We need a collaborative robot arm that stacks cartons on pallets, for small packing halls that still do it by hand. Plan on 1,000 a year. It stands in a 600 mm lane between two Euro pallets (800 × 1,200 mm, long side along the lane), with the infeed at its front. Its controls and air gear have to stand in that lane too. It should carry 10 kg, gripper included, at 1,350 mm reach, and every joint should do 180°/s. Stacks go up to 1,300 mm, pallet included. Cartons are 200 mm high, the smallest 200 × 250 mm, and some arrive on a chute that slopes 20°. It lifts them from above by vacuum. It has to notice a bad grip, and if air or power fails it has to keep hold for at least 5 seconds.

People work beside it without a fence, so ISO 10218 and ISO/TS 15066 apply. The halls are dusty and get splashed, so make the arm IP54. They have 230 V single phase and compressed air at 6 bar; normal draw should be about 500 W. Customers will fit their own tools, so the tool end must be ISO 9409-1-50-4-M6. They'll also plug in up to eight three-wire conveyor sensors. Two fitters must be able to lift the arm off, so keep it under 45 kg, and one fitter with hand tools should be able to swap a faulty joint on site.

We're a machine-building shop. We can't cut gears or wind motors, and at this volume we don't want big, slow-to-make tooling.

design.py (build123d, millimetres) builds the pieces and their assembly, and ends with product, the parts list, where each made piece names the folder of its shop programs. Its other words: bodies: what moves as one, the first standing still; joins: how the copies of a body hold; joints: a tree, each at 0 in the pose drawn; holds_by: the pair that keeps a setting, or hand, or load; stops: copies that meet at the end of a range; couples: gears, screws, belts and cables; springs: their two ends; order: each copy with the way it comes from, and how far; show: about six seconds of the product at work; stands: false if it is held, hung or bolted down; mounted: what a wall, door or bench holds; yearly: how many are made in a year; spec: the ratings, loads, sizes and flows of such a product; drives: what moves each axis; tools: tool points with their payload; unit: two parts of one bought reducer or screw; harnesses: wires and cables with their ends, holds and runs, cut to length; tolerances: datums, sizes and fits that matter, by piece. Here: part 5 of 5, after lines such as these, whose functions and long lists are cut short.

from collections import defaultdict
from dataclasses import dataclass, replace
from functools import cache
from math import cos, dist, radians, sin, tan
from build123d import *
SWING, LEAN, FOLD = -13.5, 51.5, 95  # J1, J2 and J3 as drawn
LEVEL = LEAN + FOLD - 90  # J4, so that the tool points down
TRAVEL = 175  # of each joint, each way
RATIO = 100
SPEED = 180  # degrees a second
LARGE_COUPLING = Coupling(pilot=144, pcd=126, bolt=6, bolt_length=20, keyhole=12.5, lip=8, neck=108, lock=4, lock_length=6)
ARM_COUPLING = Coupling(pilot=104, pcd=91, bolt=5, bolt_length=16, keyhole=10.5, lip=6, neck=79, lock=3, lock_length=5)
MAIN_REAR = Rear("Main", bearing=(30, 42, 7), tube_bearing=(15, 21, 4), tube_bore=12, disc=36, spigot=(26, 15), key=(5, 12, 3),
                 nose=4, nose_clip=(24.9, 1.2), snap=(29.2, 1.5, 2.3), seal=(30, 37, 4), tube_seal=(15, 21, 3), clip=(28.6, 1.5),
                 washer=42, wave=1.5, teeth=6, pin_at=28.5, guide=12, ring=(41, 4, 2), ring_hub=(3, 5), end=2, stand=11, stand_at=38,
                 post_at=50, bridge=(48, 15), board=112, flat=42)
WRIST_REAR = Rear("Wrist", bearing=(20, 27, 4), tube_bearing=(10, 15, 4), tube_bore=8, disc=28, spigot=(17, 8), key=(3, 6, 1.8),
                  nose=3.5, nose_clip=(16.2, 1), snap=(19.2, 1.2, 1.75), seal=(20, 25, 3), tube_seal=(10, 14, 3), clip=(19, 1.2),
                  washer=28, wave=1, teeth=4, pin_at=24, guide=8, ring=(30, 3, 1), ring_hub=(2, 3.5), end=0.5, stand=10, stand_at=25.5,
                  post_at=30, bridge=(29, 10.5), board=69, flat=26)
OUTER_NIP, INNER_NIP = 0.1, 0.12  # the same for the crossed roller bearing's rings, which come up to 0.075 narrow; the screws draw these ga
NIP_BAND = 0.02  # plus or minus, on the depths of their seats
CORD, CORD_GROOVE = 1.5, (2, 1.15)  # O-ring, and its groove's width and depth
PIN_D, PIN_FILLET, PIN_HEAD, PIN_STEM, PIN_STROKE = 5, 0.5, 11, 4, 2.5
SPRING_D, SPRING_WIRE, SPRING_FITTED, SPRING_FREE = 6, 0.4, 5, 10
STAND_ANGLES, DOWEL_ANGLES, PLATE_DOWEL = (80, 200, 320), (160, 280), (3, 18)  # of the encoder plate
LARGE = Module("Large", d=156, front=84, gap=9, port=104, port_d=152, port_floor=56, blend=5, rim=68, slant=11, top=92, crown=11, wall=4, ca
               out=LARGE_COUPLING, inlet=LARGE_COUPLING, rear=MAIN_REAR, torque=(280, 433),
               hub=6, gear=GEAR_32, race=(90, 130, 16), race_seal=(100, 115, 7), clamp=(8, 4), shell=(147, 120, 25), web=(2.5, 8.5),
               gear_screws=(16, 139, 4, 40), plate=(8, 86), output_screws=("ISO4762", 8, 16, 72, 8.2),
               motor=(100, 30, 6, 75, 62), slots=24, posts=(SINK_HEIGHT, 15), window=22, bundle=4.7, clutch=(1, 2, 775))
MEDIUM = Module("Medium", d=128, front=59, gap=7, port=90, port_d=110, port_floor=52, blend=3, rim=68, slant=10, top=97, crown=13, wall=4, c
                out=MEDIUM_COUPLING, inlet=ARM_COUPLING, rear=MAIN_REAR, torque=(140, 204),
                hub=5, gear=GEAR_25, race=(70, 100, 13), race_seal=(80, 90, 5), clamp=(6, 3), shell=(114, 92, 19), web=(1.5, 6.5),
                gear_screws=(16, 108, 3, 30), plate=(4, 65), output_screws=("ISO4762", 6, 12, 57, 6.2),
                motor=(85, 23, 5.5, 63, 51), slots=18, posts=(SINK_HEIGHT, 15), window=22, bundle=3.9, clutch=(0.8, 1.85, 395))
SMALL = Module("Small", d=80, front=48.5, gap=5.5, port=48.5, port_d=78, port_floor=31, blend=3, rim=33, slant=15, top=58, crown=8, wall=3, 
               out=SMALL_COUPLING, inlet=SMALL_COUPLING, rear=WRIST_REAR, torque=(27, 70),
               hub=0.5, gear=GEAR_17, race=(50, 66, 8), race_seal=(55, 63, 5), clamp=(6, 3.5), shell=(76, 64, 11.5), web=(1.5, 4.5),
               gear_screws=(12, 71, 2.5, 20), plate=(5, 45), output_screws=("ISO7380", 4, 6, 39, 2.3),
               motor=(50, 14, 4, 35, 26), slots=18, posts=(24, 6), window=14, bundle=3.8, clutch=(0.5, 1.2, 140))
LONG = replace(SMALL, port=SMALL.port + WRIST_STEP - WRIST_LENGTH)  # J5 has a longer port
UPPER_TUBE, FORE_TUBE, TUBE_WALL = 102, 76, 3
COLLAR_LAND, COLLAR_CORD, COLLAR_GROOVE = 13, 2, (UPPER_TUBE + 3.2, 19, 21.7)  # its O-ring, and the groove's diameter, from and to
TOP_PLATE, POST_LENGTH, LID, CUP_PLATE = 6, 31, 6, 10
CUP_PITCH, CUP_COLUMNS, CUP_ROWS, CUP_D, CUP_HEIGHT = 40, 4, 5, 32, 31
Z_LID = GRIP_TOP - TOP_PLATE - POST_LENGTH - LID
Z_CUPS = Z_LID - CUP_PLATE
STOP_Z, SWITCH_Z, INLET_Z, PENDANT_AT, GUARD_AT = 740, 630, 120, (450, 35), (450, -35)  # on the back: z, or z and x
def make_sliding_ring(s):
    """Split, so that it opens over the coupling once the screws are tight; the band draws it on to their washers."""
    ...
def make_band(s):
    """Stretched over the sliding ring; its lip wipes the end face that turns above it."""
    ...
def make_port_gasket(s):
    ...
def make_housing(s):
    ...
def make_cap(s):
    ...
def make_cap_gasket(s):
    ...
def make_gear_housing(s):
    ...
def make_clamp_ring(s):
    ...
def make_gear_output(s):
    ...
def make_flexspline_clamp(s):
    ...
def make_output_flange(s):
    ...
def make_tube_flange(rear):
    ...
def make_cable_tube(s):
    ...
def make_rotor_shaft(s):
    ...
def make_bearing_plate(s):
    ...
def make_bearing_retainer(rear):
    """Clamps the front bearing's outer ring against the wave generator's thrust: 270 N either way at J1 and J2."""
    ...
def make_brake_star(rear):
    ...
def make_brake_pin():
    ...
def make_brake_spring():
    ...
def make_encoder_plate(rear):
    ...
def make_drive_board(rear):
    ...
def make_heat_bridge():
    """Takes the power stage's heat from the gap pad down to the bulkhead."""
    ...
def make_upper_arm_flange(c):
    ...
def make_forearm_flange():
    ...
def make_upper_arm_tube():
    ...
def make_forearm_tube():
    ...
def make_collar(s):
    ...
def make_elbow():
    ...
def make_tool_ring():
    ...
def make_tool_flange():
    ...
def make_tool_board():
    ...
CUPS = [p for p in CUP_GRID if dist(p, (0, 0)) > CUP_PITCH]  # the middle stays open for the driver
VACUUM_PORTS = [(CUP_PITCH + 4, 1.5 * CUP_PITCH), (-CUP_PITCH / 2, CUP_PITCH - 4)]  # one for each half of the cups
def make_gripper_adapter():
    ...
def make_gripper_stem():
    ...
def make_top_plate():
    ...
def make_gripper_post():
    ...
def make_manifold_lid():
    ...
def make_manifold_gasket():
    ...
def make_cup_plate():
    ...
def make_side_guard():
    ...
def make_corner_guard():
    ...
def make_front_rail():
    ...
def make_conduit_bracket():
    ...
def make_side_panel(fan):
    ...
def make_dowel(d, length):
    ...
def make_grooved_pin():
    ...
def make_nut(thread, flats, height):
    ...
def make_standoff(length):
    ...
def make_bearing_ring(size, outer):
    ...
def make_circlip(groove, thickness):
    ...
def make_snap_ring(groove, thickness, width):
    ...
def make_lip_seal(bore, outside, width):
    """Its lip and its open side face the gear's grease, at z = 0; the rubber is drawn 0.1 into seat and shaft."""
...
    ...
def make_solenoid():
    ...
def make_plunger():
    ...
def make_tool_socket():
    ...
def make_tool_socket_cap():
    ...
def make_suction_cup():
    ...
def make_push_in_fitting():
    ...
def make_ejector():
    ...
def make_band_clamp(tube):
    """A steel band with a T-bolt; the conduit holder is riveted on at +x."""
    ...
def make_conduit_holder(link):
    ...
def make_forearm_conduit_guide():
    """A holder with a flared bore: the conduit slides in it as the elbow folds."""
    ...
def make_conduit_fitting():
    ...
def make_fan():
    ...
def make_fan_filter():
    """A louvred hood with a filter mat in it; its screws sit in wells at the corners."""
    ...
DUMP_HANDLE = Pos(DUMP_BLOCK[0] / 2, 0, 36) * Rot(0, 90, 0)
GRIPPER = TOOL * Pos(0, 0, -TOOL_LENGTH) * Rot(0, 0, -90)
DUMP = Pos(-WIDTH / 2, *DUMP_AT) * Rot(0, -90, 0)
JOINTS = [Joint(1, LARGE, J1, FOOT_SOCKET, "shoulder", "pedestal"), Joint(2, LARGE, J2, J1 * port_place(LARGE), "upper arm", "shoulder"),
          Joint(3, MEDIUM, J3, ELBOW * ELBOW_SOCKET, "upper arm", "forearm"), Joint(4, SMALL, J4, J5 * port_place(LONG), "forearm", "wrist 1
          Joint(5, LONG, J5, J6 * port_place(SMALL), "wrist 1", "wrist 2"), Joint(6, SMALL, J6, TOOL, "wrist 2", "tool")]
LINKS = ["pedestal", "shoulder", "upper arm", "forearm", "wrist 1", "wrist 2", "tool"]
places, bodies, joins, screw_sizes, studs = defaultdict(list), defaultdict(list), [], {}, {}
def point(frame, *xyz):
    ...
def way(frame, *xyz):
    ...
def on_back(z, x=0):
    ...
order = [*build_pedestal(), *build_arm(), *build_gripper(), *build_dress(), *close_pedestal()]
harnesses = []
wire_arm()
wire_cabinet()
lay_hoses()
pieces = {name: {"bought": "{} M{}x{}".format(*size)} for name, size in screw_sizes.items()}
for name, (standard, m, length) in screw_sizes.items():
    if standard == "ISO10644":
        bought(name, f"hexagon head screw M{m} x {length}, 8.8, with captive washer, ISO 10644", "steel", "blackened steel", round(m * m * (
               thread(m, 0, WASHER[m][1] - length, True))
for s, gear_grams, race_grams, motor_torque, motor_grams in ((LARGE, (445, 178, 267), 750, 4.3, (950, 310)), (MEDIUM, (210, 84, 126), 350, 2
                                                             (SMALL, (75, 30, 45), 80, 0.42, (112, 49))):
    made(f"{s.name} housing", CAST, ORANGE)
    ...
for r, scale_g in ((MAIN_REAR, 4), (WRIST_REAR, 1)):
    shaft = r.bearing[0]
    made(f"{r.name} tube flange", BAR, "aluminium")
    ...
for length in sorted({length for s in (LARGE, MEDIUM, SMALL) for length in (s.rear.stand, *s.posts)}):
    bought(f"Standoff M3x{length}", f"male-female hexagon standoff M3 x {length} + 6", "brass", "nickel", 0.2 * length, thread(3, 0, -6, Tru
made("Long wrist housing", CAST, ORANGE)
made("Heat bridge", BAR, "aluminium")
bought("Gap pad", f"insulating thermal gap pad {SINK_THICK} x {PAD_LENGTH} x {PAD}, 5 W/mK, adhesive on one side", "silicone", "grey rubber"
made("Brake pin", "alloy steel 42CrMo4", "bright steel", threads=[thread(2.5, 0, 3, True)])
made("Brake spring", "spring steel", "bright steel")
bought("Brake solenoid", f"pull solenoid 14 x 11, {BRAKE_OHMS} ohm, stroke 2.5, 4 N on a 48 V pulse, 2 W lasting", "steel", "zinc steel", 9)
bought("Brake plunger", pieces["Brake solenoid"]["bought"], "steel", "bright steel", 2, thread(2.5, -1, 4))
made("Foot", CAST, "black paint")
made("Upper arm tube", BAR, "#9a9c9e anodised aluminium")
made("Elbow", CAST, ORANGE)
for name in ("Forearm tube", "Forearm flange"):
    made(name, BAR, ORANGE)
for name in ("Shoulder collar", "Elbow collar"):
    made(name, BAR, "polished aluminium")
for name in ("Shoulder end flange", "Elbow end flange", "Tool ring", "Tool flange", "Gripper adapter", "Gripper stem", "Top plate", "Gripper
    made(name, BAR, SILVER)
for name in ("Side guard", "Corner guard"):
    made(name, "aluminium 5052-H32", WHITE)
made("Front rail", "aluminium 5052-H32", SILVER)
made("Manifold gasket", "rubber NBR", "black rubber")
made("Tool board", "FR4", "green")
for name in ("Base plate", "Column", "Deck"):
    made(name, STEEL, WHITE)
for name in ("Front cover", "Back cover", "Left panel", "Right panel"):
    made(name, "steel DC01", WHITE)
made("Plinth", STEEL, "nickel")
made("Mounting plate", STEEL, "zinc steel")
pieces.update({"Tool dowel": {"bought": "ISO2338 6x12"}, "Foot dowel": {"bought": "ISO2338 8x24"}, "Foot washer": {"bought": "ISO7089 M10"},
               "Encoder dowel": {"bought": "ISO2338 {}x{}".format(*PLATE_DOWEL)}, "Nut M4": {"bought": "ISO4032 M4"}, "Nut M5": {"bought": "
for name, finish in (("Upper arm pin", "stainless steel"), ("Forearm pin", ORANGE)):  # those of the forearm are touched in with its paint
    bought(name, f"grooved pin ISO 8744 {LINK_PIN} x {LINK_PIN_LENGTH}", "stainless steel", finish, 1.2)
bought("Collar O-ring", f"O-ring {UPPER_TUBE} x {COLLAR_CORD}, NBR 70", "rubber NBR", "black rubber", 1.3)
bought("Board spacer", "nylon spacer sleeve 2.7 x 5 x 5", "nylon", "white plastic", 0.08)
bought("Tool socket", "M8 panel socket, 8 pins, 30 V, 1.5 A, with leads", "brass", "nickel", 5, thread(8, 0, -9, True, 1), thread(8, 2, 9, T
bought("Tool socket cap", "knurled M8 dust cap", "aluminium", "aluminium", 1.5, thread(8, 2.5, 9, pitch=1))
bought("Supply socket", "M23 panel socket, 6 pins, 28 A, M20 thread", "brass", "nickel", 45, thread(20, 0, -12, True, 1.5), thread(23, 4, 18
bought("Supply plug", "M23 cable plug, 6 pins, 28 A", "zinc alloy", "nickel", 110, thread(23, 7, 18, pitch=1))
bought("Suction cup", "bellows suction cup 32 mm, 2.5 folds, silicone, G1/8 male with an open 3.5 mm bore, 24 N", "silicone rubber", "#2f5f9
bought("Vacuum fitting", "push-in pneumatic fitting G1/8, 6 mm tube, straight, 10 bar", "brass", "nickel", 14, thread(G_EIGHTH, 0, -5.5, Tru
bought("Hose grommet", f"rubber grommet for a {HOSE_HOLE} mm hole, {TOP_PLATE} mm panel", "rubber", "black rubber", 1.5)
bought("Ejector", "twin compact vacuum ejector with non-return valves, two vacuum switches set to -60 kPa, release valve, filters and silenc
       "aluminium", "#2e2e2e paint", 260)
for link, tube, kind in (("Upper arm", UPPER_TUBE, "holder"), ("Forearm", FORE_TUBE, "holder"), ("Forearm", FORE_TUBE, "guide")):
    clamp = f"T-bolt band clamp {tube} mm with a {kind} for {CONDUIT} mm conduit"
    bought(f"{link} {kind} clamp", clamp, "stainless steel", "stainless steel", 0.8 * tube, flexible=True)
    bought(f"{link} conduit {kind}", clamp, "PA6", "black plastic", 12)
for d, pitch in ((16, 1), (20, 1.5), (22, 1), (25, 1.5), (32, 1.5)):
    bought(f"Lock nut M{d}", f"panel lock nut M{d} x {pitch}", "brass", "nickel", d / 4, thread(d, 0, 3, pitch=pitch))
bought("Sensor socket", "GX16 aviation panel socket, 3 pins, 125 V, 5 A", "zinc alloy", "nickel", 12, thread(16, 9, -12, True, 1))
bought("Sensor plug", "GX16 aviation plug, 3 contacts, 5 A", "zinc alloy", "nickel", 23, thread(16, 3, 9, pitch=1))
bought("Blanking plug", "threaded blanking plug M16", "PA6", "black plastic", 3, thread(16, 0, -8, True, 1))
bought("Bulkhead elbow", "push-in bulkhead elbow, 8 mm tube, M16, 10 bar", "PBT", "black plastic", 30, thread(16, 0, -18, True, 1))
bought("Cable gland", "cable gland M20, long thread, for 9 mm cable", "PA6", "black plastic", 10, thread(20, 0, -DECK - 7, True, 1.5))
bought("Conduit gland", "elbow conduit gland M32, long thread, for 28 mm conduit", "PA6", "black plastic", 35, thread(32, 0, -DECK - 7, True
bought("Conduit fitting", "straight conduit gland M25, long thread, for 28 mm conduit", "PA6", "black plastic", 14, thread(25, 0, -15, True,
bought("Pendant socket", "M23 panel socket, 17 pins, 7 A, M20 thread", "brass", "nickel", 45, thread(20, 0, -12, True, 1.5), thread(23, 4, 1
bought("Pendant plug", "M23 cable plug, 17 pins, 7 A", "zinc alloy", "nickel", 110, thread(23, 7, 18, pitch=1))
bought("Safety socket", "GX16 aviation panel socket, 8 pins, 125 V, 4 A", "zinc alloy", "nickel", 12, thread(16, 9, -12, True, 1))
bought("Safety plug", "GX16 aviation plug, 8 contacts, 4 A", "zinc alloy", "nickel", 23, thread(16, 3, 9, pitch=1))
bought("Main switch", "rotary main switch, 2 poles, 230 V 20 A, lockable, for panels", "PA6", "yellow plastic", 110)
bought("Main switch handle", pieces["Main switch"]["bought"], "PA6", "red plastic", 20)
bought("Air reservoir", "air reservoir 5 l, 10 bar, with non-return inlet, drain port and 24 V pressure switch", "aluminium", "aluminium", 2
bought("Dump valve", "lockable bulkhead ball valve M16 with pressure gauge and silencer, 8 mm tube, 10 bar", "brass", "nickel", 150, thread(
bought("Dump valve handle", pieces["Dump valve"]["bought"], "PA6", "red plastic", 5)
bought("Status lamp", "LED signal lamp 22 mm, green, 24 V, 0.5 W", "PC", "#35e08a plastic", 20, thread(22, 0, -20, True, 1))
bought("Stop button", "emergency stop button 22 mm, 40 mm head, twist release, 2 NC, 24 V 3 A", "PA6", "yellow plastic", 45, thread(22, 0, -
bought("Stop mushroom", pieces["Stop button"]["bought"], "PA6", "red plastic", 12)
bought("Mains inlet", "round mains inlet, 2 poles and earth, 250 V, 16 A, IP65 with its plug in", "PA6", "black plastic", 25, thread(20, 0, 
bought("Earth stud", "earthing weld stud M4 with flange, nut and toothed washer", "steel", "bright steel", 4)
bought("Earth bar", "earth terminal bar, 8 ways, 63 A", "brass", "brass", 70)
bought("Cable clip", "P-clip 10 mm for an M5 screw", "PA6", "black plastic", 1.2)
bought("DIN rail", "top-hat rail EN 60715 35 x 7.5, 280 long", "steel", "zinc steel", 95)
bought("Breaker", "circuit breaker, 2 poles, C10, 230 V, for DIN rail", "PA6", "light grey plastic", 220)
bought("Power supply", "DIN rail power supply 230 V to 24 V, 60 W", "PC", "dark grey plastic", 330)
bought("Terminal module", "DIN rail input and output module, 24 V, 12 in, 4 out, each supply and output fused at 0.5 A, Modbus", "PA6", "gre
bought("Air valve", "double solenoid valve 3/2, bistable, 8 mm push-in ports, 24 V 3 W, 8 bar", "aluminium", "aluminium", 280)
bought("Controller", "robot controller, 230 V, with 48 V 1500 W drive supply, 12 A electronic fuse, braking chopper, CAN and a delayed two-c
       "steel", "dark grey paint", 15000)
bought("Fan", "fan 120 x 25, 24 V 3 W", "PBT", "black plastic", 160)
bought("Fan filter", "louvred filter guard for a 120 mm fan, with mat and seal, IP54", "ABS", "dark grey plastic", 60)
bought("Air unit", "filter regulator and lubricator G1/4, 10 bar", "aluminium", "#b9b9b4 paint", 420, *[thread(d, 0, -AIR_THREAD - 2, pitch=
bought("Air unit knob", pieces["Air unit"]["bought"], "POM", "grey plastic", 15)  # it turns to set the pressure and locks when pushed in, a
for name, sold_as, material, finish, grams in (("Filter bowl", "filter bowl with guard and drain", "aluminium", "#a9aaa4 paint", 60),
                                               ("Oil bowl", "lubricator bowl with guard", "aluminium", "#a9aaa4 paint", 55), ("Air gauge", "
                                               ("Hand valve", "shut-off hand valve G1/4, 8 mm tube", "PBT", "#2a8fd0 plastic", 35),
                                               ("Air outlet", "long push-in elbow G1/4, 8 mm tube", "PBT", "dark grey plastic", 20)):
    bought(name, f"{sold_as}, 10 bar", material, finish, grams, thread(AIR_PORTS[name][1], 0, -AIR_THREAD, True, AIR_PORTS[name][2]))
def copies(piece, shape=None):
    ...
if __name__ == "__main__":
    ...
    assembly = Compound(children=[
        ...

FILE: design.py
        *copies("Large flexspline clamp", make_flexspline_clamp(LARGE)),  # Large flexspline clamp
        *copies("Large wave generator", make_wave_generator(LARGE)),  # Large wave generator
        *copies("Main preload washer", make_preload_washer(MAIN_REAR)),  # Main preload washer
        *copies("Large bearing plate", make_bearing_plate(LARGE)),  # Large bearing plate
        *copies("Main tube flange", make_tube_flange(MAIN_REAR)),  # Main tube flange
        *copies("Large cable tube", make_cable_tube(LARGE)),  # Large cable tube
        *copies("Large cable bush", make_bush(LARGE)),  # Large cable bush
        *copies("Large grommet", make_grommet(LARGE)),  # Large grommet
        *copies("Large O-ring", make_o_ring(LARGE.plate[1], CORD)),  # Large O-ring
        *copies("Large output flange", make_output_flange(LARGE)),  # Large output flange
        *copies("Main bearing retainer", make_bearing_retainer(MAIN_REAR)),  # Main bearing retainer
        *copies("Main snap ring", make_snap_ring(*MAIN_REAR.snap)),  # Main snap ring
        *copies("Main shaft seal", make_lip_seal(*MAIN_REAR.seal)),  # Main shaft seal
        *copies("Main tube seal", make_lip_seal(*MAIN_REAR.tube_seal)),  # Main tube seal
        *copies("Main nose circlip", make_circlip(*MAIN_REAR.nose_clip)),  # Main nose circlip
        *copies("Main circlip", make_circlip(*MAIN_REAR.clip)),  # Main circlip
        *copies("Main shim", make_shim(MAIN_REAR)),  # Main shim
        *copies("Large brake washer", make_brake_washer(LARGE)),  # Large brake washer
        *copies("Main brake star", make_brake_star(MAIN_REAR)),  # Main brake star
        *copies("Main brake bush", make_brake_bush(MAIN_REAR)),  # Main brake bush
        *copies("Main motor encoder ring", make_motor_encoder_ring(MAIN_REAR)),  # Main motor encoder ring
        *copies("Main output encoder ring", make_output_encoder_ring(MAIN_REAR)),  # Main output encoder ring
        *copies("Brake solenoid", make_solenoid()),  # Brake solenoid
        *copies("Brake plunger", make_plunger()),  # Brake plunger
        *copies("Brake spring", make_brake_spring()),  # Brake spring
        *copies("Main read head", make_read_head()),  # Main read head
        *copies("Main drive board", make_drive_board(MAIN_REAR)),  # Main drive board
        *copies("Heat bridge", make_heat_bridge()),  # Heat bridge
        *copies("Gap pad", make_gap_pad()),  # Gap pad
        *copies("Encoder dowel", make_dowel(*PLATE_DOWEL)),  # Encoder dowel
        *copies("Standoff M3x11", make_standoff(11)),  # Standoff M3x11
        *copies("Standoff M3x30", make_standoff(30)),  # Standoff M3x30
        *copies("Main encoder plate", make_encoder_plate(MAIN_REAR)),  # Main encoder plate
        *copies("Brake pin", make_brake_pin()),  # Brake pin
        *copies("Large sliding ring", make_sliding_ring(LARGE)),  # Large sliding ring
        *copies("Large band", make_band(LARGE)),  # Large band
        *copies("Upper arm tube", make_upper_arm_tube()),  # Upper arm tube
        *copies("Shoulder end flange", make_upper_arm_flange(LARGE_COUPLING)),  # Shoulder end flange
        *copies("Upper arm pin", make_grooved_pin()),  # Upper arm pin
        *copies("Shoulder collar", make_collar(LARGE)),  # Shoulder collar
        *copies("Elbow end flange", make_upper_arm_flange(ARM_COUPLING)),  # Elbow end flange
        *copies("Elbow collar", make_collar(MEDIUM)),  # Elbow collar
        *copies("Collar O-ring", make_o_ring(UPPER_TUBE, COLLAR_CORD)),  # Collar O-ring
        *copies("Medium housing", make_housing(MEDIUM)),  # Medium housing
        *copies("Medium stator", make_stator(MEDIUM)),  # Medium stator
        *copies("Medium rotor", make_rotor(MEDIUM)),  # Medium rotor
        *copies("Medium rotor shaft", make_rotor_shaft(MEDIUM)),  # Medium rotor shaft
        *copies("Medium gear housing", make_gear_housing(MEDIUM)),  # Medium gear housing
        *copies("Medium gear output", make_gear_output(MEDIUM)),  # Medium gear output
        *copies("Medium output bearing inner ring", make_bearing_ring(MEDIUM.race, outer=False)),  # Medium output bearing inner ring
        *copies("Medium output bearing outer ring", make_bearing_ring(MEDIUM.race, outer=True)),  # Medium output bearing outer ring
        *copies("Medium clamp ring", make_clamp_ring(MEDIUM)),  # Medium clamp ring
        *copies("Medium output seal", make_lip_seal(*MEDIUM.race_seal)),  # Medium output seal
        *copies("Medium circular spline", make_circular_spline(MEDIUM)),  # Medium circular spline
        *copies("Medium flexspline", make_flexspline(MEDIUM)),  # Medium flexspline
        *copies("Medium friction shim", make_friction_shim(MEDIUM)),  # Medium friction shim
        *copies("Medium flexspline clamp", make_flexspline_clamp(MEDIUM)),  # Medium flexspline clamp
        *copies("Medium wave generator", make_wave_generator(MEDIUM)),  # Medium wave generator
        *copies("Medium bearing plate", make_bearing_plate(MEDIUM)),  # Medium bearing plate
        *copies("Medium cable tube", make_cable_tube(MEDIUM)),  # Medium cable tube
        *copies("Medium cable bush", make_bush(MEDIUM)),  # Medium cable bush
        *copies("Medium grommet", make_grommet(MEDIUM)),  # Medium grommet
        *copies("Medium O-ring", make_o_ring(MEDIUM.plate[1], CORD)),  # Medium O-ring
        *copies("Medium output flange", make_output_flange(MEDIUM)),  # Medium output flange
        *copies("Medium brake washer", make_brake_washer(MEDIUM)),  # Medium brake washer
        *copies("Standoff M3x15", make_standoff(15)),  # Standoff M3x15
        *copies("Elbow", make_elbow()),  # Elbow
        *copies("Forearm tube", make_forearm_tube()),  # Forearm tube
        *copies("Forearm flange", make_forearm_flange()),  # Forearm flange
        *copies("Forearm pin", make_grooved_pin()),  # Forearm pin
        *copies("Medium sliding ring", make_sliding_ring(MEDIUM)),  # Medium sliding ring
        *copies("Medium band", make_band(MEDIUM)),  # Medium band
        *copies("Small housing", make_housing(SMALL)),  # Small housing
        *copies("Small stator", make_stator(SMALL)),  # Small stator
        *copies("Small rotor", make_rotor(SMALL)),  # Small rotor
        *copies("Small rotor shaft", make_rotor_shaft(SMALL)),  # Small rotor shaft
        *copies("Wrist key", make_key(WRIST_REAR)),  # Wrist key
        *copies("Wrist rotor bearing inner ring", make_bearing_ring(WRIST_REAR.bearing, outer=False)),  # Wrist rotor bearing inner ring
        *copies("Wrist rotor bearing outer ring", make_bearing_ring(WRIST_REAR.bearing, outer=True)),  # Wrist rotor bearing outer ring
        *copies("Wrist tube bearing inner ring", make_bearing_ring(WRIST_REAR.tube_bearing, outer=False)),  # Wrist tube bearing inner ring
        *copies("Wrist tube bearing outer ring", make_bearing_ring(WRIST_REAR.tube_bearing, outer=True)),  # Wrist tube bearing outer ring
        *copies("Small gear housing", make_gear_housing(SMALL)),  # Small gear housing
        *copies("Small gear output", make_gear_output(SMALL)),  # Small gear output
        *copies("Small output bearing inner ring", make_bearing_ring(SMALL.race, outer=False)),  # Small output bearing inner ring
        *copies("Small output bearing outer ring", make_bearing_ring(SMALL.race, outer=True)),  # Small output bearing outer ring
        *copies("Small clamp ring", make_clamp_ring(SMALL)),  # Small clamp ring
        *copies("Small output seal", make_lip_seal(*SMALL.race_seal)),  # Small output seal
        *copies("Small circular spline", make_circular_spline(SMALL)),  # Small circular spline
        *copies("Small flexspline", make_flexspline(SMALL)),  # Small flexspline
        *copies("Small friction shim", make_friction_shim(SMALL)),  # Small friction shim
        *copies("Small flexspline clamp", make_flexspline_clamp(SMALL)),  # Small flexspline clamp
        *copies("Small wave generator", make_wave_generator(SMALL)),  # Small wave generator
        *copies("Wrist preload washer", make_preload_washer(WRIST_REAR)),  # Wrist preload washer
        *copies("Small bearing plate", make_bearing_plate(SMALL)),  # Small bearing plate
        *copies("Wrist tube flange", make_tube_flange(WRIST_REAR)),  # Wrist tube flange
        *copies("Small cable tube", make_cable_tube(SMALL)),  # Small cable tube
        *copies("Small cable bush", make_bush(SMALL)),  # Small cable bush
        *copies("Small grommet", make_grommet(SMALL)),  # Small grommet
        *copies("Small O-ring", make_o_ring(SMALL.plate[1], CORD)),  # Small O-ring
        *copies("Small output flange", make_output_flange(SMALL)),  # Small output flange
        *copies("Wrist bearing retainer", make_bearing_retainer(WRIST_REAR)),  # Wrist bearing retainer
        *copies("Wrist snap ring", make_snap_ring(*WRIST_REAR.snap)),  # Wrist snap ring
        *copies("Wrist shaft seal", make_lip_seal(*WRIST_REAR.seal)),  # Wrist shaft seal
        *copies("Wrist tube seal", make_lip_seal(*WRIST_REAR.tube_seal)),  # Wrist tube seal
        *copies("Wrist nose circlip", make_circlip(*WRIST_REAR.nose_clip)),  # Wrist nose circlip
        *copies("Wrist circlip", make_circlip(*WRIST_REAR.clip)),  # Wrist circlip
        *copies("Wrist shim", make_shim(WRIST_REAR)),  # Wrist shim
        *copies("Small brake washer", make_brake_washer(SMALL)),  # Small brake washer
        *copies("Wrist brake star", make_brake_star(WRIST_REAR)),  # Wrist brake star
        *copies("Wrist brake bush", make_brake_bush(WRIST_REAR)),  # Wrist brake bush
        *copies("Wrist motor encoder ring", make_motor_encoder_ring(WRIST_REAR)),  # Wrist motor encoder ring
        *copies("Wrist output encoder ring", make_output_encoder_ring(WRIST_REAR)),  # Wrist output encoder ring
        *copies("Wrist read head", make_read_head()),  # Wrist read head
        *copies("Wrist drive board", make_drive_board(WRIST_REAR)),  # Wrist drive board
        *copies("Standoff M3x6", make_standoff(6)),  # Standoff M3x6
        *copies("Standoff M3x10", make_standoff(10)),  # Standoff M3x10
        *copies("Standoff M3x24", make_standoff(24)),  # Standoff M3x24
        *copies("Wrist encoder plate", make_encoder_plate(WRIST_REAR)),  # Wrist encoder plate
        *copies("Small sliding ring", make_sliding_ring(SMALL)),  # Small sliding ring
        *copies("Small band", make_band(SMALL)),  # Small band
        *copies("Long wrist housing", make_housing(LONG)),  # Long wrist housing
        *copies("Tool flange", make_tool_flange()),  # Tool flange
        *copies("Board spacer", make_board_spacer()),  # Board spacer
        *copies("Tool board", make_tool_board()),  # Tool board
        *copies("Tool socket", make_tool_socket()),  # Tool socket
        *copies("Tool socket cap", make_tool_socket_cap()),  # Tool socket cap
        *copies("Tool ring", make_tool_ring()),  # Tool ring
        *copies("Large port gasket", make_port_gasket(LARGE)),  # Large port gasket
        *copies("Large cap gasket", make_cap_gasket(LARGE)),  # Large cap gasket
        *copies("Large cap", make_cap(LARGE)),  # Large cap
        *copies("Medium port gasket", make_port_gasket(MEDIUM)),  # Medium port gasket
        *copies("Medium cap gasket", make_cap_gasket(MEDIUM)),  # Medium cap gasket
        *copies("Medium cap", make_cap(MEDIUM)),  # Medium cap
        *copies("Small port gasket", make_port_gasket(SMALL)),  # Small port gasket
        *copies("Small cap gasket", make_cap_gasket(SMALL)),  # Small cap gasket
        *copies("Small cap", make_cap(SMALL)),  # Small cap
        *copies("Gripper adapter", make_gripper_adapter()),  # Gripper adapter
        *copies("Tool dowel", make_dowel(6, 12)),  # Tool dowel
        *copies("Top plate", make_top_plate()),  # Top plate
        *copies("Conduit bracket", make_conduit_bracket()),  # Conduit bracket
        *copies("Conduit fitting", make_conduit_fitting()),  # Conduit fitting
        *copies("Lock nut M25", make_nut(25, 29, 3)),  # Lock nut M25
        *copies("Ejector", make_ejector()),  # Ejector
        *copies("Hose grommet", make_hose_grommet()),  # Hose grommet
        *copies("Cup plate", make_cup_plate()),  # Cup plate
        *copies("Manifold gasket", make_manifold_gasket()),  # Manifold gasket
        *copies("Manifold lid", make_manifold_lid()),  # Manifold lid
        *copies("Vacuum fitting", make_push_in_fitting()),  # Vacuum fitting
        *copies("Suction cup", make_suction_cup()),  # Suction cup
        *copies("Gripper post", make_gripper_post()),  # Gripper post
        *copies("Gripper stem", make_gripper_stem()),  # Gripper stem
        *copies("Side guard", make_side_guard()),  # Side guard
        *copies("Corner guard", make_corner_guard()),  # Corner guard
        *copies("Front rail", make_front_rail()),  # Front rail
        *copies("Upper arm holder clamp", make_band_clamp(UPPER_TUBE)),  # Upper arm holder clamp
        *copies("Upper arm conduit holder", make_conduit_holder("Upper arm")),  # Upper arm conduit holder
        *copies("Forearm guide clamp", make_band_clamp(FORE_TUBE)),  # Forearm guide clamp
        *copies("Forearm conduit guide", make_forearm_conduit_guide()),  # Forearm conduit guide

        *copies("Forearm holder clamp", make_band_clamp(FORE_TUBE)),  # Forearm holder clamp
        *copies("Forearm conduit holder", make_conduit_holder("Forearm")),  # Forearm conduit holder
        *copies("Right panel", make_side_panel(fan=True)),  # Right panel
        *copies("Fan", make_fan()),  # Fan
        *copies("Fan filter", make_fan_filter()),  # Fan filter
        *copies("Nut M4", make_nut(4, 7, 3.2)),  # Nut M4
        *copies("Left panel", make_side_panel(fan=False)),  # Left panel
        *copies("Button screw M3x8"),  # Button screw M3x8
        *copies("Button screw M4x10"),  # Button screw M4x10
        *copies("Button screw M4x35"),  # Button screw M4x35
        *copies("Button screw M4x6"),  # Button screw M4x6
        *copies("Button screw M5x10"),  # Button screw M5x10
        *copies("Button screw M5x12"),  # Button screw M5x12
        *copies("Button screw M5x8"),  # Button screw M5x8
        *copies("Button screw M6x10"),  # Button screw M6x10
        *copies("Cap screw M10x16"),  # Cap screw M10x16
        *copies("Cap screw M10x30"),  # Cap screw M10x30
        *copies("Cap screw M2.5x12"),  # Cap screw M2.5x12
        *copies("Cap screw M2.5x20"),  # Cap screw M2.5x20
        *copies("Cap screw M2x4"),  # Cap screw M2x4
        *copies("Cap screw M3x10"),  # Cap screw M3x10
        *copies("Cap screw M3x16"),  # Cap screw M3x16
        *copies("Cap screw M3x30"),  # Cap screw M3x30
        *copies("Cap screw M3x6"),  # Cap screw M3x6
        *copies("Cap screw M4x12"),  # Cap screw M4x12
        *copies("Cap screw M4x16"),  # Cap screw M4x16
        *copies("Cap screw M4x20"),  # Cap screw M4x20
        *copies("Cap screw M4x30"),  # Cap screw M4x30
        *copies("Cap screw M4x40"),  # Cap screw M4x40
        *copies("Cap screw M4x6"),  # Cap screw M4x6
        *copies("Cap screw M4x8"),  # Cap screw M4x8
        *copies("Cap screw M5x12"),  # Cap screw M5x12
        *copies("Cap screw M5x16"),  # Cap screw M5x16
        *copies("Cap screw M5x30"),  # Cap screw M5x30
        *copies("Cap screw M6x12"),  # Cap screw M6x12
        *copies("Cap screw M6x50"),  # Cap screw M6x50
        *copies("Cap screw M8x16"),  # Cap screw M8x16
        *copies("Countersunk screw M2.5x12"),  # Countersunk screw M2.5x12
        *copies("Countersunk screw M2.5x6"),  # Countersunk screw M2.5x6
        *copies("Countersunk screw M2x6"),  # Countersunk screw M2x6
        *copies("Hexagon screw M3x10"),  # Hexagon screw M3x10
        *copies("Hexagon screw M3x16"),  # Hexagon screw M3x16
        *copies("Hexagon screw M5x16"),  # Hexagon screw M5x16
        *copies("Hexagon screw M6x20"),  # Hexagon screw M6x20
        *copies("Set screw M2.5x4"),  # Set screw M2.5x4
        *copies("Set screw M2x4"),  # Set screw M2x4
        *copies("Set screw M3x4"),  # Set screw M3x4
        *copies("Set screw M3x5"),  # Set screw M3x5
        *copies("Set screw M4x4"),  # Set screw M4x4
        *copies("Set screw M4x6"),  # Set screw M4x6
    ])

DRAWN = (SWING, LEAN, FOLD, LEVEL, 90, -SWING)


def pose(swing, lean, fold, turn=0, tilt=0):
    """The joints' moves from the drawn pose; J4 keeps the tool pointing down."""
    return {"J1": swing, "J2": lean, "J3": fold, "J4": lean + fold, "J5": tilt, "J6": turn}


def race_seats(s):
    """The three depths that set the nip on the crossed roller bearing's rings; each is cut in one chucking and gauged."""
    depth = lambda datum, face: {"datums": [[datum[0], 0, datum[1]]], "features": [{"at": [face[0], 0, round(face[1], 2)], "place": NIP_BAND}]}
    inner, outer, hub = s.race[0] / 2, s.race[1] / 2, s.rear.disc / 2 + 1
    return {f"{s.name} gear housing": depth((outer - 1, s.z_back), (outer + 0.7, s.z_race + OUTER_NIP)),
            f"{s.name} gear output": depth((inner + 1, s.z_back), (hub, s.z_out)),
            f"{s.name} output flange": depth((inner + 1, s.z_race - s.z_lip), (hub, s.hub - INNER_NIP))}


product = {
    "name": "Collaborative palletizing robot on a cabinet pedestal",
    "yearly": 1000,
    "pieces": pieces,
    "bodies": dict(bodies),
    "joins": joins,
    # the ranges are the bare arm's; on the pedestal, and with gripper and conduit, the controller's limits are set narrower
    "joints": [*[{"name": f"J{j.n}", "type": "hinge", "on": LINKS[j.n - 1], "moves": LINKS[j.n], "at": point(j.at, 0, 0, j.size.z_out), "axis": way(j.at),
                  "range": [-TRAVEL - drawn, TRAVEL - drawn]} for j, drawn in zip(JOINTS, DRAWN)],
               *[{"name": f"J{j.n} motor", "type": "hinge", "on": j.case, "moves": f"J{j.n} rotor", "at": point(j.at), "axis": way(j.at)} for j in JOINTS],
               *[{"name": f"J{j.n} slip clutch", "type": "hinge", "on": f"J{j.n} rotor", "moves": f"J{j.n} brake star", "at": point(j.at, 0, 0, j.size.z_star), "axis": way(j.at),
                  "holds_by": [j.clutch["brake washer"], j.clutch["brake star"]]} for j in JOINTS],
               *[{"name": f"J{j.n} brake", "type": "slide", "on": j.case, "moves": f"J{j.n} brake pin", "at": point(j.lift), "axis": way(j.at, 0, 0, -1), "range": [0, PIN_STROKE]} for j in JOINTS],
               {"name": "stop", "type": "slide", "on": "pedestal", "moves": "stop mushroom", "at": point(on_back(STOP_Z)), "axis": [0, -1, 0], "range": [0, 4],
                "holds_by": ["Stop button-1", "Stop mushroom-1"]},
               {"name": "main switch", "type": "hinge", "on": "pedestal", "moves": "switch handle", "at": point(on_back(SWITCH_Z)), "axis": [0, 1, 0], "range": [0, 90],
                "holds_by": ["Main switch-1", "Main switch handle-1"]},
               {"name": "dump valve", "type": "hinge", "on": "pedestal", "moves": "dump handle", "at": point(DUMP * DUMP_HANDLE), "axis": [0, 0, 1], "range": [0, 90],
                "holds_by": ["Dump valve-1", "Dump valve handle-1"]}],
    "stops": [*[{"joint": f"J{j.n} brake", "at": end, "between": j.solenoid} for j in JOINTS for end in (0, PIN_STROKE)],
              *[{"joint": "stop", "at": end, "between": ["Stop button-1", "Stop mushroom-1"]} for end in (0, 4)]],
    "couples": [{"follows": f"J{j.n} motor", "drive": f"J{j.n}", "ratio": RATIO if j.case == LINKS[j.n] else -RATIO, "between": j.mesh, "unit": True} for j in JOINTS],
    "springs": [{"copy": j.spring, "from": [j.case, point(j.lift)], "to": [f"J{j.n} brake pin", point(j.lift, 0, 0, -SPRING_FITTED)]} for j in JOINTS],
    "drives": [*[{"joint": f"J{j.n}", "by": [j.stator, j.rotor], "rated": j.size.torque[0], "peak": j.size.torque[1], "speed": SPEED, "brake": True} for j in JOINTS],
               *[{"joint": f"J{j.n} brake", "by": j.solenoid, "rated": 4, "peak": 4, "speed": 100} for j in JOINTS]],
    "tools": [{"on": "Tool flange-1", "at": point(GRIPPER), "payload_kg": 10}],
    "tolerances": {**race_seats(LARGE), **race_seats(MEDIUM), **race_seats(SMALL)},
    "harnesses": harnesses,
    "order": order,
    "show": [{"move": pose(0, -20, 0), "seconds": 0.8},  # lift the carton
             {"move": pose(100, -25, 12, -90), "seconds": 1.4},  # swing over the pallet and turn it
             {"move": pose(100, 14, 4, -90), "seconds": 1},  # set it down
             {"move": pose(100, -25, 12, -90), "seconds": 0.8},
             {"move": pose(-80, -25, 5, 90, 25), "seconds": 1.8},  # over to the other pallet
             {"move": pose(0, -20, 0), "seconds": 1},
             {"move": pose(0, 0, 0), "seconds": 0.7}],
    "stands": False,
    "mounted": ["Base plate-1"],
    "spec": {"grams": 186000, "volts": 230, "watts": 500, "mates": [["Tool flange-1", "PCD 50"]],
             "flows": [{"of": "air", "bar": 0.85, "in": point(GRIPPER, *cup, Z_CUPS - 3), "out": point(GRIPPER, *port, Z_LID + LID + 15), "bore": 2.5}  # 0.85 bar of vacuum
                       for cup, port in zip((CUPS[-CUP_ROWS], CUPS[0]), VACUUM_PORTS)]},
}
